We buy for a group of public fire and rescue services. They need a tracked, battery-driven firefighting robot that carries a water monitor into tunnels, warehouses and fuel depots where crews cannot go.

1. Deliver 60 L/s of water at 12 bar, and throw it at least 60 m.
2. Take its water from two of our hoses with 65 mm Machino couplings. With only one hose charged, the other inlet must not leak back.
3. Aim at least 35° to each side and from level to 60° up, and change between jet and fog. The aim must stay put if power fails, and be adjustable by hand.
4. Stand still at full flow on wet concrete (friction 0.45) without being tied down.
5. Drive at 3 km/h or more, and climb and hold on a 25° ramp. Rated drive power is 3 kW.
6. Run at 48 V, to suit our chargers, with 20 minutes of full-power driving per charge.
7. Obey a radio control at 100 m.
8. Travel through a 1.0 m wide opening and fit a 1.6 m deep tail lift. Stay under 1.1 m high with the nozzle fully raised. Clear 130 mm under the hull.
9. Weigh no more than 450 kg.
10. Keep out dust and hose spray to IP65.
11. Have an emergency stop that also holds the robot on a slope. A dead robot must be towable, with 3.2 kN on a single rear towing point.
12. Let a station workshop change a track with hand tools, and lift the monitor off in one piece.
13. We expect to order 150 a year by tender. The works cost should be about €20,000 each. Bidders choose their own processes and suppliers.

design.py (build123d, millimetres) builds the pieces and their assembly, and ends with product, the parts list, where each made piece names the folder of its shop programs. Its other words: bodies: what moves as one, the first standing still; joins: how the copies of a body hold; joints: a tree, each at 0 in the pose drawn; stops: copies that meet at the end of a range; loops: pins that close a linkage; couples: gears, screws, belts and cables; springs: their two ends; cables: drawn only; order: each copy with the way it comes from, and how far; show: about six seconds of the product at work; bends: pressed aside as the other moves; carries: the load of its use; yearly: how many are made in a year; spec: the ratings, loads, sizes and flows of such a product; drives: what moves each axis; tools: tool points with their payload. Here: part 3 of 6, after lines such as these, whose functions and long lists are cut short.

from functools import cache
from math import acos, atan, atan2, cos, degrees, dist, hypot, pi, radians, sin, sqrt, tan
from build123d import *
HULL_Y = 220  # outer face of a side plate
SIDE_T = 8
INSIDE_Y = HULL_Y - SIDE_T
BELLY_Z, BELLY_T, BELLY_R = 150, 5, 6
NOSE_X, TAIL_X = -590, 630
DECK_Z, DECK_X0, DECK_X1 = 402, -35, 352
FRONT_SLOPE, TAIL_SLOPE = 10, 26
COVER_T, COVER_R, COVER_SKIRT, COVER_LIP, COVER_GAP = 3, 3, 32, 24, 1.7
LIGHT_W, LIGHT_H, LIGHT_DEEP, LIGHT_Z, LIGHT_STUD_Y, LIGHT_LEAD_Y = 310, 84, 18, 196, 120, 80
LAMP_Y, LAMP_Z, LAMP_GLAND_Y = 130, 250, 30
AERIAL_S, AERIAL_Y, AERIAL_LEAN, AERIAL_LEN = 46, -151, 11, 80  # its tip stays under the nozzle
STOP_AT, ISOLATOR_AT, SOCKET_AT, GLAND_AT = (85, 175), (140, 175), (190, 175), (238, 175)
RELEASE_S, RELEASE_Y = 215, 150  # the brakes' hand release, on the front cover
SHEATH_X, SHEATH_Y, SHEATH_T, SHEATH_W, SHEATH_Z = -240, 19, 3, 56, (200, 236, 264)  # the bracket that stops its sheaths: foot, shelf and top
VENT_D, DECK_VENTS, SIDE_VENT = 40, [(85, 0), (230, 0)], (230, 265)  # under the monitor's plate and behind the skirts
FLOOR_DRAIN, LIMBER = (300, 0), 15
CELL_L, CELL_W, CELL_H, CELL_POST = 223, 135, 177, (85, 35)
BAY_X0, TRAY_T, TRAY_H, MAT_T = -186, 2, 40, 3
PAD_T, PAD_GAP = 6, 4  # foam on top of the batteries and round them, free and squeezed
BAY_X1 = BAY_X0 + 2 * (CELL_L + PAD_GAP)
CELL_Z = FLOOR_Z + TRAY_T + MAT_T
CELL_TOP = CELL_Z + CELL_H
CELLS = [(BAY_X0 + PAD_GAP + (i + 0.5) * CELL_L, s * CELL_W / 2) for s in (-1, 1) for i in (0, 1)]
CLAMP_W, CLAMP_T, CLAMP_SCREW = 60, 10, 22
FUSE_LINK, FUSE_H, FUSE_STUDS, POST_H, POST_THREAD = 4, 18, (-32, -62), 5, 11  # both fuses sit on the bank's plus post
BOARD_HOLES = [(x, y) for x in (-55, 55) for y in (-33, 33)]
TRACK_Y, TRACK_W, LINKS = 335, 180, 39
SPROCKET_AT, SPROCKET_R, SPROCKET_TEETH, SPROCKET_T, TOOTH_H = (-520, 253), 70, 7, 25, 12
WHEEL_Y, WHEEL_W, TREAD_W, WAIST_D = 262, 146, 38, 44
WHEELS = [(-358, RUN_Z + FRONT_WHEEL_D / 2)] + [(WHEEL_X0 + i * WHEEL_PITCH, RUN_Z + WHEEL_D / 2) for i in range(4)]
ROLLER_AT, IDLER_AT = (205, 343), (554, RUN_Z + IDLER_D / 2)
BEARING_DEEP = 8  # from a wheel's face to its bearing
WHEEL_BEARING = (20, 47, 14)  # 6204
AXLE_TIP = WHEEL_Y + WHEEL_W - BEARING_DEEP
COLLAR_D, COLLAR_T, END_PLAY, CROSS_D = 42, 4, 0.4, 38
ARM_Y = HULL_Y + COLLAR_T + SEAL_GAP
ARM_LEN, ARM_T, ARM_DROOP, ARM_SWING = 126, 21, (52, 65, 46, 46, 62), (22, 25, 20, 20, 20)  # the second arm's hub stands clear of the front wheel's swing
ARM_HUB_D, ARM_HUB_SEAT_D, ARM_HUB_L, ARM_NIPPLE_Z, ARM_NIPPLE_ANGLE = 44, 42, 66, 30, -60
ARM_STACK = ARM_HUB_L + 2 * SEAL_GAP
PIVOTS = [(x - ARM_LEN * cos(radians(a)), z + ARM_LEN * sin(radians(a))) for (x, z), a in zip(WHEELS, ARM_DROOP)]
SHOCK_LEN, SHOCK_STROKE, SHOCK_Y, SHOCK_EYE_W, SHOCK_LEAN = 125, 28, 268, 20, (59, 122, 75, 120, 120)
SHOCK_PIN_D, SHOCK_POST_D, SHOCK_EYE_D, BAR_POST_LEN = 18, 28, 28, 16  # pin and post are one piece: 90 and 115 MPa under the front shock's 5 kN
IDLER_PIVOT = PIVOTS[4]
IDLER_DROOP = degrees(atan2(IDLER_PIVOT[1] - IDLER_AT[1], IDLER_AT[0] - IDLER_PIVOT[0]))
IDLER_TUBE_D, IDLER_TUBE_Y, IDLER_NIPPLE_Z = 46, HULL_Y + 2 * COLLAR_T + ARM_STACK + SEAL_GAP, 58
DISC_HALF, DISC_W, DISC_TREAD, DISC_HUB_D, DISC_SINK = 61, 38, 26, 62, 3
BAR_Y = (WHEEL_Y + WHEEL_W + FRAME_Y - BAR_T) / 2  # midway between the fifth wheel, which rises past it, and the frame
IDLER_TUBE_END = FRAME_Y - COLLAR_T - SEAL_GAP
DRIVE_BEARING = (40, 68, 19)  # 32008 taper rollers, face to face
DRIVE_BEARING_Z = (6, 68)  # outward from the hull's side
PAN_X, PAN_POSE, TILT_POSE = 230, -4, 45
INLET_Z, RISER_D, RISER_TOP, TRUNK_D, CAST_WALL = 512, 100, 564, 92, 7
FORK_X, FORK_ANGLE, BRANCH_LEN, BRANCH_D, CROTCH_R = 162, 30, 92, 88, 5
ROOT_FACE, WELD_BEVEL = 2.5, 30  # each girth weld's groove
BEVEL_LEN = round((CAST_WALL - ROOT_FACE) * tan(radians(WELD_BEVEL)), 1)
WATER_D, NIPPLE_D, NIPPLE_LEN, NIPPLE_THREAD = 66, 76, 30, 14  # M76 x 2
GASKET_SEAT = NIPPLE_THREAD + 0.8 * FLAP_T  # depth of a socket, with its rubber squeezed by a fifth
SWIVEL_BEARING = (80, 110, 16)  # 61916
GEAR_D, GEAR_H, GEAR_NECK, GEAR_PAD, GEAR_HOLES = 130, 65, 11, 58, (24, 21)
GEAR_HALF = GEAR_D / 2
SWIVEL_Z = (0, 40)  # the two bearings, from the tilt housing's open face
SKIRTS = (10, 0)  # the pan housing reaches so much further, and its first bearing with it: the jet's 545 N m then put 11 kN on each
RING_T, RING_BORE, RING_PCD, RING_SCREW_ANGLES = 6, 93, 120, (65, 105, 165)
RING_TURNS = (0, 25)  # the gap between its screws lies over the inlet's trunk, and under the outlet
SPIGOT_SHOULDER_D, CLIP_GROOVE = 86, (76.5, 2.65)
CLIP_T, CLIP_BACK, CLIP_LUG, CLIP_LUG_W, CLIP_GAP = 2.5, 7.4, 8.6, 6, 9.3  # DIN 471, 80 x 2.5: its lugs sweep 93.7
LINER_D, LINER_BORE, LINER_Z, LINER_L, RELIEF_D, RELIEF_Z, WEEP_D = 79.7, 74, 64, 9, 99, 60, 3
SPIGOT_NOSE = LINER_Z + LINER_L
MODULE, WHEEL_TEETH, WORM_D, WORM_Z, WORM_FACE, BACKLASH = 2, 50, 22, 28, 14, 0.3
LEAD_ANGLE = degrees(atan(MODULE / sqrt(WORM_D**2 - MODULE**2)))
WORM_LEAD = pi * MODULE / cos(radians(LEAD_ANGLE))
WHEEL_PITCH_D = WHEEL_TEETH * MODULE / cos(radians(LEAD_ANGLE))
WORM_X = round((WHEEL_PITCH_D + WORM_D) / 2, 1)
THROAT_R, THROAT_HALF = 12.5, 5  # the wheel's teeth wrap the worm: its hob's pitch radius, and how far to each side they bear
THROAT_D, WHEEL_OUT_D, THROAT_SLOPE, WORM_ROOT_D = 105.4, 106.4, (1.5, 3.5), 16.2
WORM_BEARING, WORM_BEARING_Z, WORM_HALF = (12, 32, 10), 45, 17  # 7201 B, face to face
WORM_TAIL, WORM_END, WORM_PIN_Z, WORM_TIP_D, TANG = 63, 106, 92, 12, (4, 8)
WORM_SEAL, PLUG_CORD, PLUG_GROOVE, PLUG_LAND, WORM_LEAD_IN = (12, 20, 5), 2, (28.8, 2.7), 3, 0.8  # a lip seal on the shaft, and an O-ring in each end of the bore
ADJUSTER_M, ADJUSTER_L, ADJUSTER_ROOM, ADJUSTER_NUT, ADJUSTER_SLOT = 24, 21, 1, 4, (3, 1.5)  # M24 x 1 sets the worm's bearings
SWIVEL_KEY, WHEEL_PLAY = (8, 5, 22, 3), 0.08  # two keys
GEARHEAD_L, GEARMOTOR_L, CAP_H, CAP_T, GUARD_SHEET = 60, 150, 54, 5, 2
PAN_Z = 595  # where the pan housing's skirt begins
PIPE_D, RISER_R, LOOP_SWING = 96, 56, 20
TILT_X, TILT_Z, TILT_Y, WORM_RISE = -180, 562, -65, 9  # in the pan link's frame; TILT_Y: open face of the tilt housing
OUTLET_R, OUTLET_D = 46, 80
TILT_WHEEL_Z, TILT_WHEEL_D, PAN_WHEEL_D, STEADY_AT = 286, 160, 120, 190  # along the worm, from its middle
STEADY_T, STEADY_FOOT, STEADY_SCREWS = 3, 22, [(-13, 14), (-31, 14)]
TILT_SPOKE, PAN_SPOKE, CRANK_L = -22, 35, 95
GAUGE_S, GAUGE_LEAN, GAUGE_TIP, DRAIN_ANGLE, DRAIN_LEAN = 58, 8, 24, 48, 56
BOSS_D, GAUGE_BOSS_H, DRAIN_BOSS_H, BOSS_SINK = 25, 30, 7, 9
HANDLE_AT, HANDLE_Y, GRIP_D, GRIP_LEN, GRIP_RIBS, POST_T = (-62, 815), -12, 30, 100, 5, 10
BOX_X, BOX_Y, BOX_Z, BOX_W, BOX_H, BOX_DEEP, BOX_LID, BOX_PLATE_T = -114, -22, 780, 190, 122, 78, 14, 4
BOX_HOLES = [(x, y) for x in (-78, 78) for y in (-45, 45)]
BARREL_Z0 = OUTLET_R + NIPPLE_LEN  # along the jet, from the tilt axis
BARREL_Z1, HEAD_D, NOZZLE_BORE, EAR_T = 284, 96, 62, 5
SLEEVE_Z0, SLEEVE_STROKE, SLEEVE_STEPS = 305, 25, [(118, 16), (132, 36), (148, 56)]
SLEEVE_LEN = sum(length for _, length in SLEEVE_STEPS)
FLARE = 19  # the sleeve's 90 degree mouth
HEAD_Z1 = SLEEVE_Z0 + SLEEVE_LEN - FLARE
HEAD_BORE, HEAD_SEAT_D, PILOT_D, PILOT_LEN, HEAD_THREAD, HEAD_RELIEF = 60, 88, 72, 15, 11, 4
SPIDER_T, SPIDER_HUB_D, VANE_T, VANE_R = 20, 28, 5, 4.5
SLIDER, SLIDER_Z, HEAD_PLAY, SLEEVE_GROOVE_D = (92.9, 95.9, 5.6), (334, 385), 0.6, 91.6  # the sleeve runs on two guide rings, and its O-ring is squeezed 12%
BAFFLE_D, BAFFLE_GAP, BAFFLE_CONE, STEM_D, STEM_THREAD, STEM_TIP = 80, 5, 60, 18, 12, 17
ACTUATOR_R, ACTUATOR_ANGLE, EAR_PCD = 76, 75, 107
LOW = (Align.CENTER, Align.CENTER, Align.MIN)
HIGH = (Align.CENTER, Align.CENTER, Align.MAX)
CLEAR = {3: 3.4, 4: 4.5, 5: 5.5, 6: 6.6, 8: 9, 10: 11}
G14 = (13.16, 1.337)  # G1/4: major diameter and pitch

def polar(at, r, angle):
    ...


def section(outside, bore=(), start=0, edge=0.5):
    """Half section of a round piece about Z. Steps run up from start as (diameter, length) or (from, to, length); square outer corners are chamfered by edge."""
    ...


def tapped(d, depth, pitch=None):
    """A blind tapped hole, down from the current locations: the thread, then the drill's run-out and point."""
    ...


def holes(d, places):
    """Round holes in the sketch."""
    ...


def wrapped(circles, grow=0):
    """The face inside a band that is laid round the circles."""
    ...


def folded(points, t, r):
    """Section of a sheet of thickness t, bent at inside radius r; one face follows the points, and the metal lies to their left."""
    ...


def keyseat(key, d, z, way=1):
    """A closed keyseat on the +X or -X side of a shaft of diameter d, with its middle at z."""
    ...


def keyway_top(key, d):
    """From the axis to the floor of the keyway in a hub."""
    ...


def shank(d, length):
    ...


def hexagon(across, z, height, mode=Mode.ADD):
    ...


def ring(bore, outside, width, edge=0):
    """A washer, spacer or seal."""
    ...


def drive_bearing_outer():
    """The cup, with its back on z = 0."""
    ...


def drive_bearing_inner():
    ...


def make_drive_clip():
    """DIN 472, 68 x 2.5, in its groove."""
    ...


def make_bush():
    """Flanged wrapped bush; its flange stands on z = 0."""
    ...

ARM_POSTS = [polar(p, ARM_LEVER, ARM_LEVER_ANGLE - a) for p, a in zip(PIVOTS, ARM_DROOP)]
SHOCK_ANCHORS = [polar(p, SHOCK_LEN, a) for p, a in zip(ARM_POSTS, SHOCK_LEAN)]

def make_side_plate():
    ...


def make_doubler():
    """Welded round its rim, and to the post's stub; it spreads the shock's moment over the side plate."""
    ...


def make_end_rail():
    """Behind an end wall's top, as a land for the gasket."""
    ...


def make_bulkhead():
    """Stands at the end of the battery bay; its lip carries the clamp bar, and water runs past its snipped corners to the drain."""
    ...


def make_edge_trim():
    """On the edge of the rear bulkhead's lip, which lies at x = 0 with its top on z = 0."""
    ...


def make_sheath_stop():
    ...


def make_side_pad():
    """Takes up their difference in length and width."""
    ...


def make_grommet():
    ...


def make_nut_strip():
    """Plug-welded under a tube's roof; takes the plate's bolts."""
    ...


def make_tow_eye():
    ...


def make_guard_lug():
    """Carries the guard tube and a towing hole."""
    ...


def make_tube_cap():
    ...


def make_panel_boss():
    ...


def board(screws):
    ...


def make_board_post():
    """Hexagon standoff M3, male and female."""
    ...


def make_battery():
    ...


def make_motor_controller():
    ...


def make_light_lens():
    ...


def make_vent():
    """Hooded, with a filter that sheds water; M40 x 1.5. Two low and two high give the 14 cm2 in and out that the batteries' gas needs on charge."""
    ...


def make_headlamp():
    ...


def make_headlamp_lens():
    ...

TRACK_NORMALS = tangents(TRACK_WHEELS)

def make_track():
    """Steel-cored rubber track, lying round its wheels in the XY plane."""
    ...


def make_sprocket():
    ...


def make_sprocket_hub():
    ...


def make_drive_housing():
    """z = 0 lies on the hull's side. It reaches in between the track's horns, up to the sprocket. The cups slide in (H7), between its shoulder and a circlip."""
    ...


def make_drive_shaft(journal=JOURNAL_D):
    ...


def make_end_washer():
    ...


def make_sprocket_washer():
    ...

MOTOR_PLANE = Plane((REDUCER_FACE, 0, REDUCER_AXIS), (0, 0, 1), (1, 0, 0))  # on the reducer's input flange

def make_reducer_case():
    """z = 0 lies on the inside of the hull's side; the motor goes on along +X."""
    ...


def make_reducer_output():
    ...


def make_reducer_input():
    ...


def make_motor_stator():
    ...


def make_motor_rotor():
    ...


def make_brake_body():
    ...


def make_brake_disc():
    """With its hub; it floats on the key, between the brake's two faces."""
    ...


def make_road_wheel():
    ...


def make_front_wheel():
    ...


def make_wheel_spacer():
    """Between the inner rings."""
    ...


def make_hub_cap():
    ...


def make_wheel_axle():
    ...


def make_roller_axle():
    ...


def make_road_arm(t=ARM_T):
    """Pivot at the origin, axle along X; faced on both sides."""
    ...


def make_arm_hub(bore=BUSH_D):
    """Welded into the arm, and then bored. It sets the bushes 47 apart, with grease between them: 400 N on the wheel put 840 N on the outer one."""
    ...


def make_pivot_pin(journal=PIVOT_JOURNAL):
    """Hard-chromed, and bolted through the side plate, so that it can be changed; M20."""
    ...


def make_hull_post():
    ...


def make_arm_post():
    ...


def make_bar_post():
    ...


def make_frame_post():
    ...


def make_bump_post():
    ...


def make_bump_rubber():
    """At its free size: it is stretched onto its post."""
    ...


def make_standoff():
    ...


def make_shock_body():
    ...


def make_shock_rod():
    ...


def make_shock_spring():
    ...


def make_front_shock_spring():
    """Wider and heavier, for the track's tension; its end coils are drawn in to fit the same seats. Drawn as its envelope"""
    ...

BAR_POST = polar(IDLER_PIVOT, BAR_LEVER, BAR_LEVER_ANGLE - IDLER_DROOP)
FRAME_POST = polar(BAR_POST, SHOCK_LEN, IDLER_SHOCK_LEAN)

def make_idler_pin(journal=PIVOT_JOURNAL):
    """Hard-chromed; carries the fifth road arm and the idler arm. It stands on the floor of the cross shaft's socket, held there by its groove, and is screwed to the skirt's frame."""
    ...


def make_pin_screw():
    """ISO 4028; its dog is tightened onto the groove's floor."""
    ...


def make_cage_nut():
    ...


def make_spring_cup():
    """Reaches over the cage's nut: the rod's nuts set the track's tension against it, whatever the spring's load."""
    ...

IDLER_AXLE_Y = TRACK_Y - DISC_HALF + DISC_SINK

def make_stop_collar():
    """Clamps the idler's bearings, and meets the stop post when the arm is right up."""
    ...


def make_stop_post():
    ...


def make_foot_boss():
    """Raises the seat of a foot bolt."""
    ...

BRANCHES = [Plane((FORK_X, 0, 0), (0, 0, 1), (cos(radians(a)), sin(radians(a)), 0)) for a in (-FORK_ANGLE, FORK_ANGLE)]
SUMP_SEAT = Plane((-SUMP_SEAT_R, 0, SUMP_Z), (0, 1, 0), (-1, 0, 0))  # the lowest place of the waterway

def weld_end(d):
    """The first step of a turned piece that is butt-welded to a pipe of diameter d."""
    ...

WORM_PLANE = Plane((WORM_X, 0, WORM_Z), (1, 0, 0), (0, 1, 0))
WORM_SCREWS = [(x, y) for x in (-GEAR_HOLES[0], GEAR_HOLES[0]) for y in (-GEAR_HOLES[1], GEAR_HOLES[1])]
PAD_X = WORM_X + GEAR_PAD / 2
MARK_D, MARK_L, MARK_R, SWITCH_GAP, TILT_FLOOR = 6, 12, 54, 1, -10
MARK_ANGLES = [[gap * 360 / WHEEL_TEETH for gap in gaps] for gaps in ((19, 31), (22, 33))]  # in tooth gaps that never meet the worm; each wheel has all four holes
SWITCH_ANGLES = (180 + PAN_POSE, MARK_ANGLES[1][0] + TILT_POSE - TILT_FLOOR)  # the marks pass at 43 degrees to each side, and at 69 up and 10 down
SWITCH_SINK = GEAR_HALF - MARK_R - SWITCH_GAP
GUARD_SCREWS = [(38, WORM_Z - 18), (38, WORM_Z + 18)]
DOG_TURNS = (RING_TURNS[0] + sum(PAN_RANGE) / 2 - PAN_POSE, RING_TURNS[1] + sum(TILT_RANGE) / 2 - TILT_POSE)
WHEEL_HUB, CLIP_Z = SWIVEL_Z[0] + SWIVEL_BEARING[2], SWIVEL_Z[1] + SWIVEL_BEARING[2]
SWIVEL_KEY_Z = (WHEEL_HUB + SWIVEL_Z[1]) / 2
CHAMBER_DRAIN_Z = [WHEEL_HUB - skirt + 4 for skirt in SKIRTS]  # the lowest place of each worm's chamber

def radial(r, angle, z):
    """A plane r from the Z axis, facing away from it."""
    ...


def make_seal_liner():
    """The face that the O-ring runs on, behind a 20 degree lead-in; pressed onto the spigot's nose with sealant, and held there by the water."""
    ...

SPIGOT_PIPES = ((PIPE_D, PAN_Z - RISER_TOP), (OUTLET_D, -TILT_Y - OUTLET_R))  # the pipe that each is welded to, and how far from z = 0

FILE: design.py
def spigot(i, stock=0):
    """The swivel's inner half, in the housing's frame. Its seats keep stock until its dog is welded on; the pipe's seam, 19 mm or more from them, comes after."""
    (pipe_d, root), d, shoulder = SPIGOT_PIPES[i], SWIVEL_BEARING[0] + stock, RING_T + 1
    seat = LINER_BORE + 0.08 + stock
    mouth = [(pipe_d - 2 * CAST_WALL, WATER_D, 10)] if pipe_d - 2 * CAST_WALL > WATER_D else [(WATER_D, 10)]
    with BuildPart() as piece:
        revolve(section([weld_end(pipe_d), (pipe_d, root - BEVEL_LEN - shoulder - SKIRTS[i]), (SPIGOT_SHOULDER_D, shoulder), (d - 0.01, SKIRTS[i] + CLIP_Z), CLIP_GROOVE,
                         (LINER_D + stock, LINER_Z - CLIP_Z - CLIP_GROOVE[1]), (seat, LINER_L - 0.8), (seat, seat - 1.6, 0.8)],
                        [*mouth, (WATER_D, root + SPIGOT_NOSE - 10)], -root, 0), axis=Axis.Z)
        for side in (-1, 1):
            keyseat(SWIVEL_KEY, SWIVEL_BEARING[0], SWIVEL_KEY_Z, side)
    return piece.part


def make_pan_spigot():
    return spigot(0)


def make_tilt_spigot():
    return spigot(1)


def make_swivel_spacer():
    """Between the pan's first bearing and its wheel."""
    return ring(SWIVEL_BEARING[0] + 0.2, 88, SKIRTS[0], 0.5)


def make_circlip():
    """DIN 471, 80 x 2.5, in its groove."""
    inner, across = CLIP_GROOVE[0] / 2, (CLIP_GAP + CLIP_LUG_W) / 2
    with BuildPart() as clip:
        with BuildSketch():
            with Locations((0, 0.2 * CLIP_BACK)):
                Circle(inner + 0.8 * CLIP_BACK)
            Rectangle(CLIP_GAP + 2 * CLIP_LUG_W, 2 * inner, align=(Align.CENTER, Align.MAX))
            Circle(inner + CLIP_LUG, mode=Mode.INTERSECT)
            Circle(inner, mode=Mode.SUBTRACT)
            Rectangle(CLIP_GAP, 2 * inner, align=(Align.CENTER, Align.MAX), mode=Mode.SUBTRACT)
            holes(3, [(s * across, -inner - CLIP_LUG + 3.7) for s in (-1, 1)])
        extrude(amount=CLIP_T)
    return clip.part


def throat_rise(z):
    """How much shallower the hob cuts at z from the wheel's middle; the teeth's ends are relieved."""
    return THROAT_R - sqrt(THROAT_R**2 - min(abs(z), THROAT_HALF) ** 2)


def tooth_gap(r, z):
    """Half the angle of a gap of the worm wheel at radius r, z from its middle, in degrees."""
    pressure = atan(tan(radians(20)) / cos(radians(LEAD_ANGLE)))
    base = WHEEL_PITCH_D / 2 * cos(pressure)
    at = acos(min(base / r, 1))
    return degrees((WORM_LEAD / 2 + BACKLASH - 2 * throat_rise(z) * tan(pressure)) / WHEEL_PITCH_D + tan(at) - at - tan(pressure) + pressure)


def worm_wheel_blank():
    (flat, rise), half = THROAT_SLOPE, WORM_FACE / 2
    side = [(86, 1.5), (93, WORM_Z - half - WHEEL_HUB - 1.5), (WHEEL_OUT_D, half - rise)]
    throat = [(WHEEL_OUT_D, THROAT_D, rise - flat), (THROAT_D, 2 * flat), (THROAT_D, WHEEL_OUT_D, rise - flat)]
    with BuildPart() as blank:
        revolve(section([*side, *throat, *side[::-1]], [(SWIVEL_BEARING[0] + WHEEL_PLAY, SWIVEL_Z[1] - WHEEL_HUB)], WHEEL_HUB, 0), axis=Axis.Z)
    return blank.part


def gap_section(z):
    turn, root, top = degrees(z * tan(radians(LEAD_ANGLE)) / (WHEEL_PITCH_D / 2)), WHEEL_PITCH_D / 2 - 1.25 * MODULE + throat_rise(z), WHEEL_OUT_D / 2 + 0.2
    flanks = [[polar((0, 0), r, turn + side * tooth_gap(r, z)) for r in (root, (root + top) / 2, top)] for side in (-1, 1)]
    with BuildSketch(Plane.XY.offset(WORM_Z + z)) as gap:
        with BuildLine():
            ThreePointArc(*flanks[0])
            Line(flanks[0][-1], flanks[1][-1])
            ThreePointArc(*flanks[1][::-1])
            Line(flanks[1][0], flanks[0][0])
        make_face()
    return gap.sketch


def make_worm_wheel():
    """Throated, and run in on its worm, so that they touch along a line: 320 MPa at the rated 80 N m and 390 at the stall, where the bronze bears 425."""
    end = WORM_FACE / 2 + 0.5
    with BuildPart() as gap:
        for zs in ((-end, -THROAT_HALF), [THROAT_HALF * k / 2 for k in range(-2, 3)], (THROAT_HALF, end)):
            loft([gap_section(z) for z in zs])
    with BuildPart() as gear:
        add(worm_wheel_blank())
        with PolarLocations(0, WHEEL_TEETH):
            add(gap.part, mode=Mode.SUBTRACT)
        Box(2 * keyway_top(SWIVEL_KEY, SWIVEL_BEARING[0]), SWIVEL_KEY[0], GEAR_H, align=LOW, mode=Mode.SUBTRACT)
        with Locations(*[radial(GEAR_HALF, angle, WORM_Z) for angles in MARK_ANGLES for angle in angles]):
            Hole(MARK_D / 2, GEAR_HALF / 2)  # M6
    return gear.part


WORM_OUT_D, WORM_RELIEF = WORM_D + 2 * MODULE, 12
WORM_TIP = WORM_LEAD / 2 - (WORM_D - WORM_ROOT_D) * tan(radians(20))  # width of the groove's floor
WORM_JOURNAL_D, WORM_SEAT_END = WORM_BEARING[0] + 0.01, WORM_BEARING_Z + WORM_BEARING[2] + WORM_SEAL[2] + 2  # m5, ground as far as the seal's lip runs


def worm_blank(journal=WORM_JOURNAL_D):
    half = [(WORM_ROOT_D - 0.6, WORM_RELIEF), (16.6, WORM_BEARING_Z - WORM_HALF - WORM_RELIEF)]
    with BuildPart() as blank:
        revolve(section([(journal, WORM_TAIL - WORM_BEARING_Z), *half[::-1], (WORM_OUT_D, 2 * WORM_HALF), *half, (journal, WORM_SEAT_END - WORM_BEARING_Z),
                         (WORM_TIP_D - 0.03, WORM_END - WORM_SEAT_END)], start=-WORM_TAIL, edge=0.4), axis=Axis.Z)
    return blank.part


def make_worm():
    """Single start, right hand, with hardened flanks; the gearmotor's tang drives the slot in its tail."""
    floor, top = WORM_ROOT_D / 2, WORM_OUT_D / 2 + 0.5
    wide = WORM_TIP / 2 + (top - floor) * tan(radians(20))
    groove = Face(Wire.make_polygon([(floor, 0, -WORM_TIP / 2), (top, 0, -wide), (top, 0, wide), (floor, 0, WORM_TIP / 2)]))
    turn = Solid.sweep(groove, Wire([Edge.make_helix(WORM_LEAD, WORM_LEAD, WORM_D / 2)]), is_frenet=True)
    with BuildPart() as worm:
        add(worm_blank())
        for k in range(-4, 4):
            add(Pos(Z=k * WORM_LEAD) * turn, mode=Mode.SUBTRACT)
        with Locations((0, 0, -WORM_TAIL)):
            Box(20, TANG[0] + 0.1, TANG[1], align=LOW, mode=Mode.SUBTRACT)
        with Locations(Plane((0, 0, WORM_PIN_Z), z_dir=(1, 0, 0))):
            Cylinder(2, 20, mode=Mode.SUBTRACT)
    return worm.part


WORM_SLEEVE = GEAR_HALF - WORM_BEARING_Z - WORM_BEARING[2]


def make_worm_sleeve():
    """Carries the shaft's seal, and screws through the cap onto the outer ring: it is turned in by its slot until the worm has no end play, and locked by its nut."""
    d, body = WORM_BEARING[1] - 0.1, WORM_SLEEVE - ADJUSTER_ROOM
    with BuildPart() as sleeve:
        revolve(section([(d, PLUG_LAND), PLUG_GROOVE, (d, body - PLUG_LAND - PLUG_GROOVE[1]), (ADJUSTER_M - 1.6, 2), (ADJUSTER_M, ADJUSTER_L - body - 2)],
                        [(26, 1), WORM_SEAL[1:], (WORM_TIP_D + 1, ADJUSTER_L - WORM_SEAL[2] - 1)], edge=0.3), axis=Axis.Z)
        with Locations((0, 0, ADJUSTER_L)):
            Box(d, *ADJUSTER_SLOT, align=HIGH, mode=Mode.SUBTRACT)
    return sleeve.part


def make_worm_cap():
    with BuildPart() as cap:
        with BuildSketch():
            RectangleRounded(GEAR_PAD, CAP_H, 3)
            holes(ADJUSTER_M, [(0, 0)])  # M24 x 1
            holes(CLEAR[4], WORM_SCREWS)
        extrude(amount=CAP_T)
    return cap.part


def make_gearhead():
    """z = 0 lies on the housing."""
    with BuildPart() as head:
        with BuildSketch():
            RectangleRounded(GEAR_PAD, CAP_H, 3)
            holes(CLEAR[4], WORM_SCREWS)
        extrude(amount=CAP_T)
        revolve(section([(WORM_BEARING[1] - 0.1, PLUG_LAND), PLUG_GROOVE, (WORM_BEARING[1] - 0.1, WORM_SLEEVE - PLUG_LAND - PLUG_GROOVE[1]), (52, GEARHEAD_L)], start=-WORM_SLEEVE), axis=Axis.Z)
        revolve(section([(24, WORM_SLEEVE), (12.05, 10), (20, 6), (12.05, 10)], start=-WORM_SLEEVE, edge=0), axis=Axis.Z, mode=Mode.SUBTRACT)
    return head.part


def make_gearmotor():
    with BuildPart() as motor:
        revolve(section([(56, GEARMOTOR_L - GEARHEAD_L - 5)], start=GEARHEAD_L, edge=1.5), axis=Axis.Z)
        with Locations(Plane((0, 0, GEARMOTOR_L - 32), z_dir=(0, 1, 0))):  # the brushes' caps
            Cylinder(6, 62)
    return motor.part


def make_gearmotor_cap():
    """Covers the encoder."""
    with BuildPart() as cap:
        revolve(section([(54, 5), (14, 4), (11, 7, 9)], start=GEARMOTOR_L - 5, edge=1), axis=Axis.Z)
        with Locations((0, -21, GEARMOTOR_L), (0, 21, GEARMOTOR_L)):  # the tie bolts' heads
            Cylinder(3.5, 2.5, align=LOW)
    return cap.part


def make_gearmotor_shaft():
    with BuildPart() as shaft:
        revolve(section([(12, 11.6), (19.8, 5.8), (12, 9)], start=-1.5, edge=0), axis=Axis.Z)
        with Locations((0, 0, -1.5)):
            Box(11, TANG[0], TANG[1], align=HIGH)
    return shaft.part


HUB_PIN = 14  # from a hub's face to its cross pin


def handwheel(d, turn, crank):
    """Two-spoke wheel; its hub begins at z = 0."""
    r = d / 2
    with BuildPart() as piece:
        with BuildSketch(Plane.XZ):
            with Locations((r - 6, 30)):
                RectangleRounded(12, 20, 5)
        revolve(axis=Axis.Z)
        with BuildSketch(Plane.XY.offset(22)):
            Polygon((6 - r, -11), (0, -19), (r - 6, -11), (r - 6, 11), (0, 19), (6 - r, 11), align=None)
        extrude(amount=12)
        revolve(section([(26, 32, 30), (32, 6)], edge=1), axis=Axis.Z)
        if crank:
            with Locations((r - 12, 0, 30)):
                Cylinder(7, 18, align=LOW)
            revolve(Pos(r - 12, 0, 0) * section([(16, 22, 30), (22, CRANK_L - 34), (22, 16, 4)], start=46), axis=Axis((r - 12, 0, 0), (0, 0, 1)))
        Hole(WORM_TIP_D / 2)
        with Locations(Plane((0, 0, HUB_PIN), z_dir=polar((0, 0), 1, -turn))):
            Cylinder(2, 40, mode=Mode.SUBTRACT)
    return piece.part


def make_tilt_handwheel():
    return handwheel(TILT_WHEEL_D, TILT_SPOKE, True)


def make_pan_handwheel():
    return handwheel(PAN_WHEEL_D, PAN_SPOKE, False)


def make_spring_pin():
    with BuildPart() as pin:
        revolve(section([(4, 20)], [(2.4, 20)], -10, 0.3), axis=Axis.Z)
    return pin.part


MUFF_PINS, EXTENSION_END = (WORM_PIN_Z, WORM_END + 12), TILT_WHEEL_Z + 36


def make_muff():
    """Joins the tilt worm to its extension."""
    with BuildPart() as muff:
        length = MUFF_PINS[1] - MUFF_PINS[0] + 18
        revolve(section([(20, length)], [(WORM_TIP_D, length)], MUFF_PINS[0] - 9), axis=Axis.Z)
        with Locations(*[Plane((0, 0, z), z_dir=(1, 0, 0)) for z in MUFF_PINS]):
            Cylinder(2, 24, mode=Mode.SUBTRACT)
    return muff.part


def make_extension():
    """Brings the tilt handwheel out behind the riser."""
    with BuildPart() as shaft:
        revolve(section([(WORM_TIP_D - 0.05, EXTENSION_END - WORM_END - 1)], start=WORM_END + 1), axis=Axis.Z)
        with Locations((0, 0, EXTENSION_END)):
            tapped(5, 10)
        with Locations(*[Plane((0, 0, z), z_dir=(1, 0, 0)) for z in (MUFF_PINS[1], TILT_WHEEL_Z + HUB_PIN)]):
            Cylinder(2, 24, mode=Mode.SUBTRACT)
    return shaft.part


def make_motor_guard():
    """Over the tilt gearhead, in the housing's frame."""
    t, y0, y1 = GUARD_SHEET, GUARD_SCREWS[0][0] - 10, GEAR_HALF + GEARHEAD_L - 2
    with BuildPart() as guard:
        extrude(Plane.XZ.offset(-y0) * folded([(PAD_X + t, 0), (PAD_X + t, GEAR_H + 2 * t), (WORM_X - 6, GEAR_H + 2 * t)], t, t), y1 - y0, dir=(0, 1, 0))
        with Locations(*[Plane((PAD_X + t, y, z), z_dir=(1, 0, 0)) for y, z in GUARD_SCREWS]):
            Hole(CLEAR[4] / 2, t)
    return guard.part


def make_grease_nipple():
    with BuildPart() as nipple:
        shank(6, 5)
        hexagon(7, 0, 3)
        revolve(section([(4.5, 4), (6.5, 2), (6.5, 4, 2)], start=3, edge=0), axis=Axis.Z)
    return nipple.part


def make_drain_valve():
    """Lets spent grease and condensed water out, and nothing in."""
    with BuildPart() as valve:
        shank(6, 5)
        hexagon(8, 0, 4)
        Cylinder(3, 6, align=LOW)
    return valve.part


def make_proximity_switch():
    """M8 x 1; z = 0 is on the housing."""
    with BuildPart() as switch:
        revolve(section([(8, 30)], start=-SWITCH_SINK), axis=Axis.Z)
    return switch.part


# ================================================================ monitor: waterway, in the pan link's frame
ELBOW_Z = PAN_Z + GEAR_H + GEAR_NECK
ELBOW_WAY = Vector(-sin(radians(LOOP_SWING)), -cos(radians(LOOP_SWING)), 0)
ELBOW_PLANE = Plane((0, 0, ELBOW_Z), ELBOW_WAY, ELBOW_WAY.cross(Vector(0, 0, 1)))  # X out along the bend, Y up


def elbow_end(dip):
    return ELBOW_PLANE.from_local_coords(Vector(*polar((RISER_R, 0), RISER_R, 90 - dip)))


ELBOW_DIP = 0  # the riser elbow turns so far past level that the loop lies in one plane with the tilt axis
for _ in range(20):
    ELBOW_DIP = degrees(atan(sin(radians(LOOP_SWING)) * (elbow_end(ELBOW_DIP).Z - TILT_Z) / (elbow_end(ELBOW_DIP).X - TILT_X)))
LOOP_START = elbow_end(ELBOW_DIP)
LOOP_DOWN = Vector(TILT_X - LOOP_START.X, 0, TILT_Z - LOOP_START.Z)
LOOP_PLANE = Plane(LOOP_START, LOOP_DOWN, LOOP_DOWN.cross(Vector(0, 1, 0)))  # X down to the tilt axis, Y along it
LOOP_ENTRY = degrees(acos(cos(radians(LOOP_SWING)) * cos(radians(ELBOW_DIP))))
LOOP_END_Y = TILT_Y - GEAR_H - GEAR_NECK - LOOP_START.Y


def loop_path():
    """Straight, then one bend round to the tilt axis: the bend's radius and the straight's length close the gap."""
    s, c = sin(radians(LOOP_ENTRY)), cos(radians(LOOP_ENTRY))
    r = (LOOP_DOWN.length * c + LOOP_END_Y * s) / (1 + c)
    return (r * s - LOOP_END_Y) / c, r


LOOP_STRAIGHT, LOOP_R = loop_path()
LOOP_CENTRE = (LOOP_DOWN.length - LOOP_R, LOOP_END_Y)
PIPES = {  # outside diameter, heading at the origin, and legs: a straight's length, or a bend's (radius, angle)
    "riser": (PIPE_D, 90, [(RISER_R, -90 - ELBOW_DIP)]),
    "loop": (PIPE_D, LOOP_ENTRY - 90, [LOOP_STRAIGHT, (LOOP_R, 180 - LOOP_ENTRY)]),
    "outlet": (OUTLET_D, 90, [(OUTLET_R, -90)]),
}


def pipe_form(name, wall=0, past=0):
    """A pipe that lies in the XY plane; with a wall, its bore, which runs past both ends."""
    d, heading, legs = PIPES[name]
    at = polar((0, 0), -past, heading)
    with BuildPart() as form:
        for leg in [past] * bool(past) + legs + [past] * bool(past):
            with BuildSketch(Plane(at, polar((0, 0), 1, heading + 90), polar((0, 0), 1, heading))):
                Circle(d / 2 - wall)
            if isinstance(leg, tuple):
                way = 1 if leg[1] > 0 else -1
                centre = polar(at, leg[0], heading + 90 * way)
                revolve(axis=Axis(centre, (0, 0, way)), revolution_arc=abs(leg[1]))
                heading += leg[1]
                at = polar(centre, leg[0], heading - 90 * way)
            else:
                extrude(amount=leg)
                at = polar(at, leg, heading)
    return form.part


def pipe_ends(name):
    """Both ends of a pipe, with Z pointing out of it."""
    ends = pipe_form(name).faces().filter_by(GeomType.PLANE)
    return [Plane(end.center(), (0, 0, 1), end.normal_at()) for end in ends]


def bevelled(body, ends, d):
    """Gives each open end of a cast pipe its root face, coned for the draft, and its half of the weld's groove."""
    r, out = d / 2 - CAST_WALL, d / 2 + 0.8
    corners = [(r, 0), (r + ROOT_FACE, -0.2), (out, -0.2 - (out - r - ROOT_FACE) * tan(radians(WELD_BEVEL))), (out, 1), (r, 1)]
    bevel = revolve(Face(Wire.make_polygon([(x, 0, z) for x, z in corners])), Axis.Z, mode=Mode.PRIVATE)
    return body - [end * bevel for end in ends]


def pipe_body(name):
    return bevelled(pipe_form(name), pipe_ends(name), PIPES[name][0])


def pipe(name):
    body = pipe_body(name)
    with BuildPart() as piece:
        add(body)
        add(pipe_form(name, CAST_WALL, 2), mode=Mode.SUBTRACT)
    return piece.part


def make_riser_elbow():
    return pipe("riser")


def make_outlet_elbow():
    return pipe("outlet")


def on_loop(at, outward, lean=0):
    """A place on the loop's surface, Z out of it: over its centre line at at, turned out of its plane by lean."""
    way = Vector(*polar((0, 0), cos(radians(lean)), outward), sin(radians(lean)))
    return Plane(Vector(*at) + way * (PIPE_D / 2), polar((0, 0), 1, outward + 90), way)


GAUGE_SEAT = on_loop(polar((0, 0), GAUGE_S, LOOP_ENTRY - 90), LOOP_ENTRY - 180, -GAUGE_LEAN)
GAUGE_SEAT = Plane(GAUGE_SEAT.location * Rot(0, -GAUGE_TIP, 0))
DRAIN_SEAT = on_loop(polar(LOOP_CENTRE, LOOP_R, -DRAIN_ANGLE), -DRAIN_ANGLE, DRAIN_LEAN)


def make_loop():
    with BuildPart() as loop:
        add(pipe("loop"))
        with Locations(GAUGE_SEAT, DRAIN_SEAT):
            Cylinder(BOSS_D / 2, 44, mode=Mode.SUBTRACT)
    return loop.part


def boss(high):
    """Welded into the loop; G1/4."""
    with BuildPart() as socket:
        revolve(section([(BOSS_D - 0.2, BOSS_SINK + high)], [(G14[0], BOSS_SINK + high)], -BOSS_SINK), axis=Axis.Z)
    return socket.part


def make_gauge_boss():
    return boss(GAUGE_BOSS_H)


def make_drain_boss():
    return boss(DRAIN_BOSS_H)


def make_drain_plug():
    with BuildPart() as plug:
        revolve(section([(G14[0], 12), (18, 3)], start=-12), axis=Axis.Z)
        hexagon(6, -4, 8, Mode.SUBTRACT)
    return plug.part


GAUGE_FACE = 32


def make_gauge_case():
    with BuildPart() as case:
        shank(G14[0], 12)
        hexagon(14, 0, 8)
        revolve(section([(56, 63, 3), (63, 20), (68, 7)], [(0, GAUGE_FACE - 9), (58, 39 - GAUGE_FACE)], 8, 1), axis=Axis.Z)
    return case.part


def make_gauge_dial():
    with BuildPart() as dial:
        Cylinder(29, 1, align=LOW)
        Hole(1)
        with Locations((0, 0, 1)):
            with PolarLocations(24, 11, -45, 270, endpoint=True):
                Box(5, 0.8, 0.6, mode=Mode.SUBTRACT)
    return dial.part


def make_gauge_pointer():
    with BuildPart() as pointer:
        with BuildSketch():
            Circle(3)
            Polygon((-9, -2), (24, -0.5), (24, 0.5), (-9, 2), align=None)
        extrude(amount=1.5)
        Cylinder(1, 1, align=HIGH)
    return pointer.part


def make_gauge_glass():
    with BuildPart() as glass:
        Cylinder(29, 2, align=LOW)
    return glass.part


def elbow_top(x):
    """Height of the riser elbow under the handle post."""
    heights = []
    for y in (-POST_T / 2, 0, POST_T / 2):
        local = ELBOW_PLANE.to_local_coords(Vector(x, HANDLE_Y + y, ELBOW_Z))
        heights.append(sqrt((RISER_R + sqrt((PIPE_D / 2) ** 2 - local.Z**2)) ** 2 - (RISER_R - local.X) ** 2))
    return ELBOW_Z + max(heights)


def make_handle_post():
    """Stands on the riser elbow; carries the grips and the box plate."""
    x, z = HANDLE_AT
    plate = BOX_X + BOX_PLATE_T
    saddle = [(s, elbow_top(s)) for s in (-38, -10, 18)]
    with BuildPart() as post_plate:
        with BuildSketch():
            with BuildLine():
                ThreePointArc(*saddle)
                Polyline(saddle[2], (2, 752), (x + 22, 764), (x + 15, z))
                CenterArc(HANDLE_AT, 15, 0, 180)
                Polyline((x - 15, z), (x - 15, 775), (plate + 16, 775), (plate + 12, z + 8), (plate, z + 8), (plate, 735), saddle[0])
            make_face()
            holes(CLEAR[10], [HANDLE_AT])
        extrude(amount=POST_T / 2, both=True)
    return post_plate.part


def make_grip():
    rib = GRIP_LEN / GRIP_RIBS
    with BuildPart() as grip:
        with BuildSketch(Plane.XZ):
            with BuildLine():
                Polyline((GRIP_D / 2 - 2, GRIP_LEN), (0, GRIP_LEN), (0, 0), (GRIP_D / 2 - 2, 0))
                for k in range(GRIP_RIBS):
                    ThreePointArc((GRIP_D / 2 - 2, k * rib), (GRIP_D / 2, (k + 0.5) * rib), (GRIP_D / 2 - 2, (k + 1) * rib))
            make_face()
        revolve(axis=Axis.Z)
        with Locations(Plane.XY.reverse()):
            tapped(10, 24)
    return grip.part


def make_grip_stud():
    with BuildPart() as stud:
        shank(10, 50)
    return stud.part


STEADY_BORE, STEADY_REACH = WORM_TIP_D + 1, WORM_Z - TILT_Y - GEAR_HALF


def make_steady():
    """Screwed to the side of the pan housing, and lined up on the extension, which lies at the origin."""
    reach, low, high = STEADY_REACH, STEADY_SCREWS[1][0] - 9, STEADY_SCREWS[0][0] + 9
    with BuildPart() as steady:
        extrude(Plane.XZ * folded([(-14, 0), (reach, 0), (reach, STEADY_FOOT)], STEADY_T, STEADY_T), -low, both=True)
        with BuildSketch():
            Circle(14)
            Polygon((7, 12), (-11, -8), (reach - 12, low), (reach, low), (reach, high), (reach - 12, high), align=None)
            holes(STEADY_BORE, [(0, 0)])
        extrude(amount=STEADY_FOOT, mode=Mode.INTERSECT)
        with Locations(*[Plane((reach, y, z), z_dir=(1, 0, 0)) for y, z in STEADY_SCREWS]):
            Hole(CLEAR[4] / 2, STEADY_T)
    return steady.part


# ================================================================ monitor: control box, with Z forward from its plate
def make_box_plate():
    with BuildPart() as plate:
        with BuildSketch():
            RectangleRounded(BOX_W, BOX_H, 3)
            holes(CLEAR[4], BOX_HOLES)
        extrude(amount=-BOX_PLATE_T)
    return plate.part


LID_SCREWS = [(x * (BOX_W / 2 - 7), y * (BOX_H / 2 - 7)) for x in (-1, 1) for y in (-1, 1)]
BOX_FITTINGS = [(14, 8.3), (-6, 12.3), (-38, 16.3)]  # aerial, button and socket on the left side: height, hole
BOX_GLANDS = [-66, -44, -22, 0, 22, 44, 66]
BOX_WALL, BOX_FLOOR = 3, 8


def make_box():
    deep = BOX_DEEP - BOX_LID
    with BuildPart() as box:
        with BuildSketch():
            RectangleRounded(BOX_W, BOX_H, 3)
        extrude(amount=deep)
        with BuildSketch(Plane.XY.offset(BOX_WALL)):
            Rectangle(BOX_W - 2 * BOX_WALL, BOX_H - 2 * BOX_WALL)
            holes(13, LID_SCREWS)
        extrude(amount=deep, mode=Mode.SUBTRACT)
        with Locations(*BOX_HOLES, *BOARD_HOLES):
            Cylinder(4, BOX_FLOOR + 2, align=LOW)
        with Locations(*[Plane((x, y, 0), z_dir=(0, 0, -1)) for x, y in BOX_HOLES]):
            Hole(2, BOX_FLOOR)
        with Locations(*[(x, y, BOX_FLOOR + 2) for x, y in BOARD_HOLES]):
            Hole(1.5, 7)
        with Locations(*[(x, y, deep) for x, y in LID_SCREWS]):
            Hole(2, 12)
        for height, d in BOX_FITTINGS:
            with Locations(Plane((BOX_W / 2, height, 30), z_dir=(1, 0, 0))):
                Hole(d / 2 - 0.15, BOX_WALL)
        with Locations(*[Plane((x, -BOX_H / 2, 34), z_dir=(0, -1, 0)) for x in BOX_GLANDS]):
            Hole(6, BOX_WALL)
    return box.part


def make_box_lid():
    with BuildPart() as lid:
        with BuildSketch():
            RectangleRounded(BOX_W, BOX_H, 3)
        extrude(amount=BOX_LID)
        with BuildSketch():
            Rectangle(BOX_W - 2 * BOX_WALL, BOX_H - 2 * BOX_WALL)
            holes(13, LID_SCREWS)
        extrude(amount=BOX_LID - BOX_WALL, mode=Mode.SUBTRACT)
        with Locations(*[(x, y, BOX_LID) for x, y in LID_SCREWS]):
            CounterBoreHole(CLEAR[4] / 2, 4, 4)
    return lid.part


def make_monitor_board():
    return board(BOARD_HOLES)


def make_box_aerial():
    """A stub on a cranked swivel, with an M8 x 0.75 neck."""
    crank = 16
    with BuildPart() as stub:
        revolve(section([(8, 6), (11, 4)], start=-6), axis=Axis.Z)
        with BuildSketch(Plane.XY.offset(4)):
            with Locations((0, -crank / 2)):
                SlotCenterToCenter(crank, 8, rotation=90)
        extrude(amount=7)
        with Locations((0, -crank, 11)):
            Cylinder(3.8, 85, align=LOW)
    return stub.part


def make_box_button():
    with BuildPart() as button:
        revolve(section([(12, 16), (20, 3), (16, 5)], start=-16, edge=1), axis=Axis.Z)
    return button.part


def make_box_socket():
    with BuildPart() as socket:
        revolve(section([(16, 12), (24, 3), (19, 8)], start=-12, edge=1), axis=Axis.Z)
    return socket.part


# ================================================================ nozzle, with Z along the jet from the tilt axis
HEAD_THREAD_Z = BARREL_Z1 - HEAD_RELIEF - HEAD_THREAD
HEAD_Z0, PILOT_END = HEAD_THREAD_Z - PILOT_LEN, HEAD_THREAD_Z - HEAD_RELIEF
SPIDER_Z = HEAD_Z0 - SPIDER_T
PILOT_SEAL_Z, HEAD_SEAL_Z = HEAD_Z0 + 3, HEAD_Z1 - 24
ACTUATOR_AT = (ACTUATOR_R, 0)
EAR_SCREWS = [polar((0, 0), EAR_PCD / 2, a) for a in (-25, 25, 180)]

def make_barrel():
    recess = SPIDER_Z - 0.2
    length = BARREL_Z1 - BARREL_Z0
    with BuildPart() as barrel:
        revolve(section([(88, 26), (74, 40), (74, 98, length - 80), (98, 14)],
                        [(NIPPLE_D, GASKET_SEAT), (NOZZLE_BORE, recess - BARREL_Z0 - GASKET_SEAT), (PILOT_D, PILOT_END - recess), (NIPPLE_D, BARREL_Z1 - PILOT_END)], BARREL_Z0, 0.8), axis=Axis.Z)
    return barrel.part


def spider_blank():
    return ring(STEM_THREAD, PILOT_D - 0.2, SPIDER_T, 0.5)


def spider_windows():
    with BuildSketch(mode=Mode.PRIVATE) as windows:
        Circle(HEAD_BORE / 2)
        Circle(SPIDER_HUB_D / 2, mode=Mode.SUBTRACT)
        with PolarLocations(0, 3):
            Rectangle(HEAD_BORE, VANE_T, align=(Align.MIN, Align.CENTER), mode=Mode.SUBTRACT)
        fillet(windows.vertices(), VANE_R)
    return windows.sketch


def make_spider():
    """Three vanes that straighten the flow and carry the baffle's 6 kN."""
    blank, windows = spider_blank(), spider_windows()
    with BuildPart() as spider:
        add(blank)
        extrude(windows, SPIDER_T, mode=Mode.SUBTRACT)
    return spider.part


def make_nozzle_head():
    """Screws into the barrel with M76 x 2, behind an O-ring. The sleeve slides on its two guide rings, which it covers through its whole stroke."""
    cone, pilot, land = (HEAD_SEAT_D - HEAD_BORE) / 2, PILOT_D - 0.15, HEAD_D - HEAD_PLAY
    slider, (rear, front) = (SLIDER[0], SLIDER[2] + 0.2), SLIDER_Z
    with BuildPart() as head:
        revolve(section([(pilot, PILOT_SEAL_Z - HEAD_Z0), (PILOT_D - 4, 3.3), (pilot, HEAD_THREAD_Z - PILOT_SEAL_Z - 3.3), (NIPPLE_D, HEAD_THREAD), (NIPPLE_D - 3, HEAD_RELIEF), (NIPPLE_D, EAR_T),
                         (land, rear - BARREL_Z1 - EAR_T), slider, (land, HEAD_SEAL_Z - rear - slider[1]), (SLEEVE_GROOVE_D, 3.3), (land, front - HEAD_SEAL_Z - 3.3), slider, (land, HEAD_Z1 - front - slider[1])],
                        [(HEAD_BORE, HEAD_Z1 - HEAD_Z0 - cone), (HEAD_BORE, HEAD_SEAT_D, cone)], HEAD_Z0), axis=Axis.Z)
    return head.part


def make_guide_ring():
    """A split strip of filled PTFE. At a friction of 0.15 the actuator's offset multiplies the O-ring's drag by 1.8: 370 N to break out."""
    with BuildPart() as strip:
        add(ring(*SLIDER))
        Box(HEAD_D, 3, SLIDER[2], align=(Align.MIN, Align.CENTER, Align.MIN), mode=Mode.SUBTRACT)
    return strip.part


def make_baffle():
    """The ring gap narrows to its rim, where 1310 mm2 meter 60 L/s at 12 bar."""
    cone = (BAFFLE_D - STEM_D) / 2 / tan(radians(BAFFLE_CONE))
    rim = HEAD_Z1 - (HEAD_SEAT_D - BAFFLE_D) / 2 + BAFFLE_GAP * sqrt(2)
    with BuildPart() as baffle:
        revolve(section([(STEM_THREAD, STEM_TIP), (9.4, 5), (STEM_THREAD - 0.06, SPIDER_T - 5), (STEM_D, rim - cone - HEAD_Z0), (STEM_D, BAFFLE_D, cone), (BAFFLE_D, 4)], start=SPIDER_Z - STEM_TIP), axis=Axis.Z)
    return baffle.part


def make_sleeve():
    """Drawn back, its mouth lets the sheet of water out as a 90 degree fog; pushed out, its bore turns the sheet into a jet."""
    with BuildPart() as sleeve:
        revolve(section(SLEEVE_STEPS, [(HEAD_D, SLEEVE_LEN - FLARE), (HEAD_D, HEAD_D + 2 * FLARE, FLARE)], SLEEVE_Z0, 3), axis=Axis.Z)
        with Locations(*[Plane((x, y, SLEEVE_Z0), z_dir=(0, 0, -1)) for x, y in EAR_SCREWS]):
            tapped(4, 8)
    return sleeve.part


def ear(outside, bore, lobe):
    with BuildSketch(mode=Mode.PRIVATE) as outline:
        Circle(outside / 2)
        add(wrapped([(0, 0, 30), (*ACTUATOR_AT, lobe)]))
        Circle(bore / 2, mode=Mode.SUBTRACT)
    return outline.sketch


def make_fixed_ear():
    """Clamped between barrel and head; carries the actuator."""
    with BuildPart() as piece:
        with BuildSketch():
            add(ear(106, NIPPLE_D + 0.4, 17))
            holes(20, [ACTUATOR_AT])  # M20 x 1.5
        extrude(amount=EAR_T)
    return piece.part


def make_sleeve_ear():
    with BuildPart() as piece:
        with BuildSketch():
            add(ear(SLEEVE_STEPS[0][0], HEAD_D + 1, 10))
            holes(CLEAR[4], EAR_SCREWS)
            holes(CLEAR[6], [ACTUATOR_AT])
        extrude(amount=EAR_T)
    return piece.part


def make_actuator_case():
    """z = 0 lies on the fixed ear; its nose is M20 x 1.5."""
    with BuildPart() as case:
        revolve(section([(32, 120), (20, EAR_T)], start=-120, edge=0.8), axis=Axis.Z)
        revolve(section([(16, SLEEVE_STROKE + 8), (10.05, 12 + EAR_T)], start=-SLEEVE_STROKE - 20, edge=0), axis=Axis.Z, mode=Mode.SUBTRACT)
    return case.part


ROD_TIP = SLEEVE_Z0 - EAR_T - BARREL_Z1


def make_actuator_rod():
    with BuildPart() as rod:
        revolve(section([(15.9, 8), (10, SLEEVE_STROKE + 12 + ROD_TIP), (6, EAR_T + 8)], start=-SLEEVE_STROKE - 20, edge=0.4), axis=Axis.Z)
    return rod.part


# ================================================================ where the pieces go
SIDES = (-1, 1)  # left, right
STATIONS = [(s, k) for s in SIDES for k in range(5)]


def out(side, at, y, turn=0):
    """On one side at x, z and y from the centre line, with Z outward."""
    return Plane((at[0], side * y, at[1]), (cos(radians(turn)), 0, sin(radians(turn))), (0, side, 0)).location


def inward(side, at, y, turn=0):
    return out(side, at, y, turn) * Rot(180, 0, 0)


def flat(side, at, y, thick, turn=0):
    """A plate that is drawn as seen from the left, from y to y + thick off the centre line."""
    return out(-1, at, y if side < 0 else -y - thick, turn)


def facing(at, way, x_dir=None):
    return Plane(origin=at, x_dir=x_dir, z_dir=way).location


def along_arm(side, r):
    """On the idler arm's centre line, with Z towards the idler."""
    x, z = polar(IDLER_PIVOT, r, -IDLER_DROOP)
    return facing((x, side * TRACK_Y, z), (cos(radians(IDLER_DROOP)), 0, -sin(radians(IDLER_DROOP))), (0, 1, 0))


def on_arm(at):
    return polar(polar(IDLER_PIVOT, at[0], -IDLER_DROOP), at[1], 90 - IDLER_DROOP)


def shock_place(side, anchor, pin, y):
    way = Vector(pin[0] - anchor[0], 0, pin[1] - anchor[1])
    return facing((anchor[0], side * y, anchor[1]), way, Vector(0, 1, 0).cross(way))


DECK = Location((DECK_X0, 0, DECK_Z))
FRONT = DECK * Rot(0, 0, 180) * Rot(0, FRONT_SLOPE, 0)
TAIL = Location((DECK_X1, 0, DECK_Z), (0, TAIL_SLOPE, 0))
LIGHT = facing((TAIL_X, 0, LIGHT_Z), (1, 0, 0), (0, 1, 0))
LAMPS = [facing((NOSE_X, s * LAMP_Y, LAMP_Z), (-1, 0, 0)) for s in SIDES]
DECK_UNITS = [Location((*at, DECK_Z)) for at in (STOP_AT, ISOLATOR_AT, SOCKET_AT, GLAND_AT)]
AERIAL, RELEASE = FRONT * Pos(AERIAL_S, -AERIAL_Y, 0), FRONT * Pos(RELEASE_S, -RELEASE_Y, 0)
VENTS = [(Location((*at, DECK_Z)), COVER_T) for at in DECK_VENTS] + [(out(s, SIDE_VENT, HULL_Y), SIDE_T) for s in SIDES]  # each with its wall's thickness
BAY_MID, CLAMP_BOLTS = (BAY_X0 + BAY_X1) / 2, (BAY_X0 - CLAMP_SCREW, BAY_X1 + CLAMP_SCREW)
PAD_Z = CELL_Z + TRAY_H / 2 - 2
SIDE_PADS = [facing((x, 0, PAD_Z), (way, 0, 0), (0, 1, 0)) for x, way in ((BAY_X0, 1), (BAY_X1, -1))] + [facing((BAY_MID, s * (CELL_W + PAD_GAP), PAD_Z), (0, -s, 0), (1, 0, 0)) for s in SIDES]
SPROCKET_TURN = TRACK_NORMALS[-1]
REDUCERS = [out(s, SPROCKET_AT, INSIDE_Y) for s in SIDES]
MOTORS = [r * MOTOR_PLANE.location for r in REDUCERS]
SHAFTS = [out(s, SPROCKET_AT, HULL_Y, SPROCKET_TURN) for s in SIDES]
ROLLERS = [(s, WHEELS[k]) for s, k in STATIONS] + [(s, ROLLER_AT) for s in SIDES]
DISCS = [(s, way) for s in SIDES for way in (-1, 1)]
DISC_PLACES = [(out if way > 0 else inward)(s, IDLER_AT, TRACK_Y + way * (DISC_HALF - DISC_W)) for s, way in DISCS]
IDLER_SHOCK_Y = BAR_Y - BAR_POST_LEN - SHOCK_EYE_W / 2
SHOCKS = [(s, SHOCK_ANCHORS[k], ARM_POSTS[k], SHOCK_Y) for s, k in STATIONS] + [(s, FRAME_POST, BAR_POST, IDLER_SHOCK_Y) for s in SIDES]
FRONT_SHOCKS = [shock for shock in SHOCKS if shock[1] == SHOCK_ANCHORS[0]]
OTHER_SHOCKS = [shock for shock in SHOCKS if shock not in FRONT_SHOCKS]
WHEEL_RINGS = [out(s, at, y) for s, at in ROLLERS for y in (WHEEL_Y + BEARING_DEEP, AXLE_TIP - WHEEL_BEARING[2])] + [p * Pos(Z=z) for p in DISC_PLACES for z in (DISC_SINK, DISC_W - DISC_SINK - WHEEL_BEARING[2])]
HUB_CAPS, STOP_COLLARS = [out(s, at, AXLE_TIP) for s, at in ROLLERS], [inward(s, IDLER_AT, IDLER_AXLE_Y) for s in SIDES]
END_WASHERS = [out(s, at, HULL_Y + COLLAR_T + ARM_STACK) for s in SIDES for at in PIVOTS[:4]]
BUSHES = [p for s, k in STATIONS for p in (inward(s, PIVOTS[k], ARM_Y), out(s, PIVOTS[k], ARM_Y + ARM_HUB_L))] + [p for s in SIDES for p in (inward(s, IDLER_PIVOT, IDLER_TUBE_Y), out(s, IDLER_PIVOT, IDLER_TUBE_END))]
PIVOT_NUTS = [inward(s, at, INSIDE_Y) for s in SIDES for at in PIVOTS[:4]]
ARM_HUBS = [out(s, PIVOTS[k], ARM_Y, ARM_NIPPLE_ANGLE - ARM_DROOP[k]) for s, k in STATIONS]
IDLER_TUBES = [out(s, IDLER_PIVOT, IDLER_TUBE_Y, -IDLER_DROOP) for s in SIDES]
PIVOT_NIPPLES = [p * radial(ARM_HUB_D / 2, 0, ARM_NIPPLE_Z).location for p in ARM_HUBS] + [p * radial(IDLER_TUBE_D / 2, 180, IDLER_NIPPLE_Z).location for p in IDLER_TUBES]
SHOCK_WASHERS = [out(s, at, y + SHOCK_EYE_W / 2) if y == SHOCK_Y else inward(s, at, y - SHOCK_EYE_W / 2) for s, *ends, y in SHOCKS for at in ends]
FUSE = Location((CELLS[3][0] + CELL_POST[0], CELLS[3][1] + CELL_POST[1], CELL_TOP + POST_H))
SHEATH_STOPS = [facing((SHEATH_X, s * SHEATH_Y, SPROCKET_AT[1]), (1, 0, 0)) for s in SIDES]

INLET = Location((PAN_X, 0, INLET_Z))
INLETS = [INLET * b.location * Pos(Z=BRANCH_LEN) for b in BRANCHES]
PAN = Location((PAN_X, 0, 0), (0, 0, PAN_POSE))
GEARS = [PAN * Pos(Z=PAN_Z), PAN * facing((TILT_X, TILT_Y, TILT_Z), (0, -1, 0), (-sin(radians(WORM_RISE)), 0, cos(radians(WORM_RISE))))]
WORMS = [GEARS[0] * WORM_PLANE.location, GEARS[1] * WORM_PLANE.location * Rot(180, 0, 0)]  # Z towards the handwheel
GEARMOTORS = [w * Pos(Z=-GEAR_HALF) * Rot(180, 0, 0) for w in WORMS]
RINGS = [p * Pos(Z=-skirt - RING_T) * Rot(0, 0, turn) for p, skirt, turn in zip(GEARS, SKIRTS, RING_TURNS)]
DOGS = [p * Pos(Z=-skirt - RING_T - 1) * Rot(0, 0, turn) for p, skirt, turn in zip(GEARS, SKIRTS, DOG_TURNS)]
SWIVEL_RINGS = [p * Pos(Z=z) for p, skirt in zip(GEARS, SKIRTS) for z in (SWIVEL_Z[0] - skirt, SWIVEL_Z[1])]
SWITCHES = [p * radial(GEAR_HALF, angle, WORM_Z).location for p, angle in zip(GEARS, SWITCH_ANGLES)]
MARKS = [p * radial(MARK_R, angle, WORM_Z).location for p, angles in zip(GEARS, MARK_ANGLES) for angle in angles]
CHAMBER_DRAINS = [p * radial(GEAR_HALF, 180, z).location for p, z in zip(GEARS, CHAMBER_DRAIN_Z)]
STEADY = WORMS[1] * Pos(Z=STEADY_AT) * Rot(0, 0, -90)
STEADY_HOLES = [(GEARS[0].inverse() * STEADY * Pos(STEADY_REACH, y, z)).position for y, z in STEADY_SCREWS]
LOOP = PAN * LOOP_PLANE.location
GAUGE = LOOP * GAUGE_SEAT.location * Pos(Z=GAUGE_BOSS_H)
DRAIN = LOOP * DRAIN_SEAT.location
HANDLE = PAN * Pos(Y=HANDLE_Y)
BOX = PAN * facing((BOX_X, BOX_Y, BOX_Z), (-1, 0, 0), (0, -1, 0))
BOX_SIDE = [BOX * facing((BOX_W / 2, height, 30), (1, 0, 0)) for height, _ in BOX_FITTINGS]
BOX_UNDER = [BOX * facing((x, -BOX_H / 2, 34), (0, -1, 0)) for x in BOX_GLANDS]
JET = Vector(-cos(radians(TILT_POSE)), 0, sin(radians(TILT_POSE)))
NOZZLE = PAN * facing((TILT_X, 0, TILT_Z), JET, Vector(JET.Z, 0, -JET.X) * cos(radians(ACTUATOR_ANGLE)) + Vector(0, sin(radians(ACTUATOR_ANGLE)), 0))
ACTUATOR = NOZZLE * Pos(*ACTUATOR_AT, BARREL_Z1)
OVER = Rot(180, 0, 0)
DRIVE_BEARINGS = [p * seat for p in SHAFTS for seat in (Pos(Z=DRIVE_BEARING_Z[0]), Pos(Z=DRIVE_BEARING_Z[1] + DRIVE_BEARING[2]) * OVER)]
DRAIN_PLUGS = [DRAIN * Pos(Z=DRAIN_BOSS_H), INLET * SUMP_SEAT.location, Location((*FLOOR_DRAIN, BELLY_Z)) * OVER]

if __name__ == "__main__":
    side_plate, bulkhead, tow_eye, guard_lug, panel_boss, battery = make_side_plate(), make_bulkhead(), make_tow_eye(), make_guard_lug(), make_panel_boss(), make_battery()
    nut_strip, tube_cap, end_rail, grommet = make_nut_strip(), make_tube_cap(), make_end_rail(), make_grommet()
    side_pad, sprocket_hub, stop_post, stop_collar = make_side_pad(), make_sprocket_hub(), make_stop_post(), make_stop_collar()
    controller, board_post, lens, headlamp, headlamp_lens = make_motor_controller(), make_board_post(), make_light_lens(), make_headlamp(), make_headlamp_lens()
    track, sprocket, drive_housing, drive_shaft, sprocket_washer = make_track(), make_sprocket(), make_drive_housing(), make_drive_shaft(), make_sprocket_washer()
    drive_cup, drive_cone = drive_bearing_outer(), drive_bearing_inner()
    reducer_case, reducer_output, reducer_input = make_reducer_case(), make_reducer_output(), make_reducer_input()
    stator, rotor, brake_body, brake_disc = make_motor_stator(), make_motor_rotor(), make_brake_body(), make_brake_disc()
    road_arm, pivot_pin, bush, end_washer, wheel_axle, roller_axle = make_road_arm(), make_pivot_pin(), make_bush(), make_end_washer(), make_wheel_axle(), make_roller_axle()
    road_wheel, front_wheel, wheel_spacer, hub_cap = make_road_wheel(), make_front_wheel(), make_wheel_spacer(), make_hub_cap()
    hull_post, arm_post, bar_post, frame_post, standoff = make_hull_post(), make_arm_post(), make_bar_post(), make_frame_post(), make_standoff()
    bump_post, bump_rubber, vent, drain_plug, seal_liner = make_bump_post(), make_bump_rubber(), make_vent(), make_drain_plug(), make_seal_liner()
    shock_body, shock_rod, shock_spring, doubler, arm_hub, idler_pin = make_shock_body(), make_shock_rod(), make_shock_spring(), make_doubler(), make_arm_hub(), make_idler_pin()
    foot_boss, pin_screw, front_shock_spring = make_foot_boss(), make_pin_screw(), make_front_shock_spring()
    drive_clip, cage_nut, spring_cup, edge_trim, sheath_stop = make_drive_clip(), make_cage_nut(), make_spring_cup(), make_edge_trim(), make_sheath_stop()
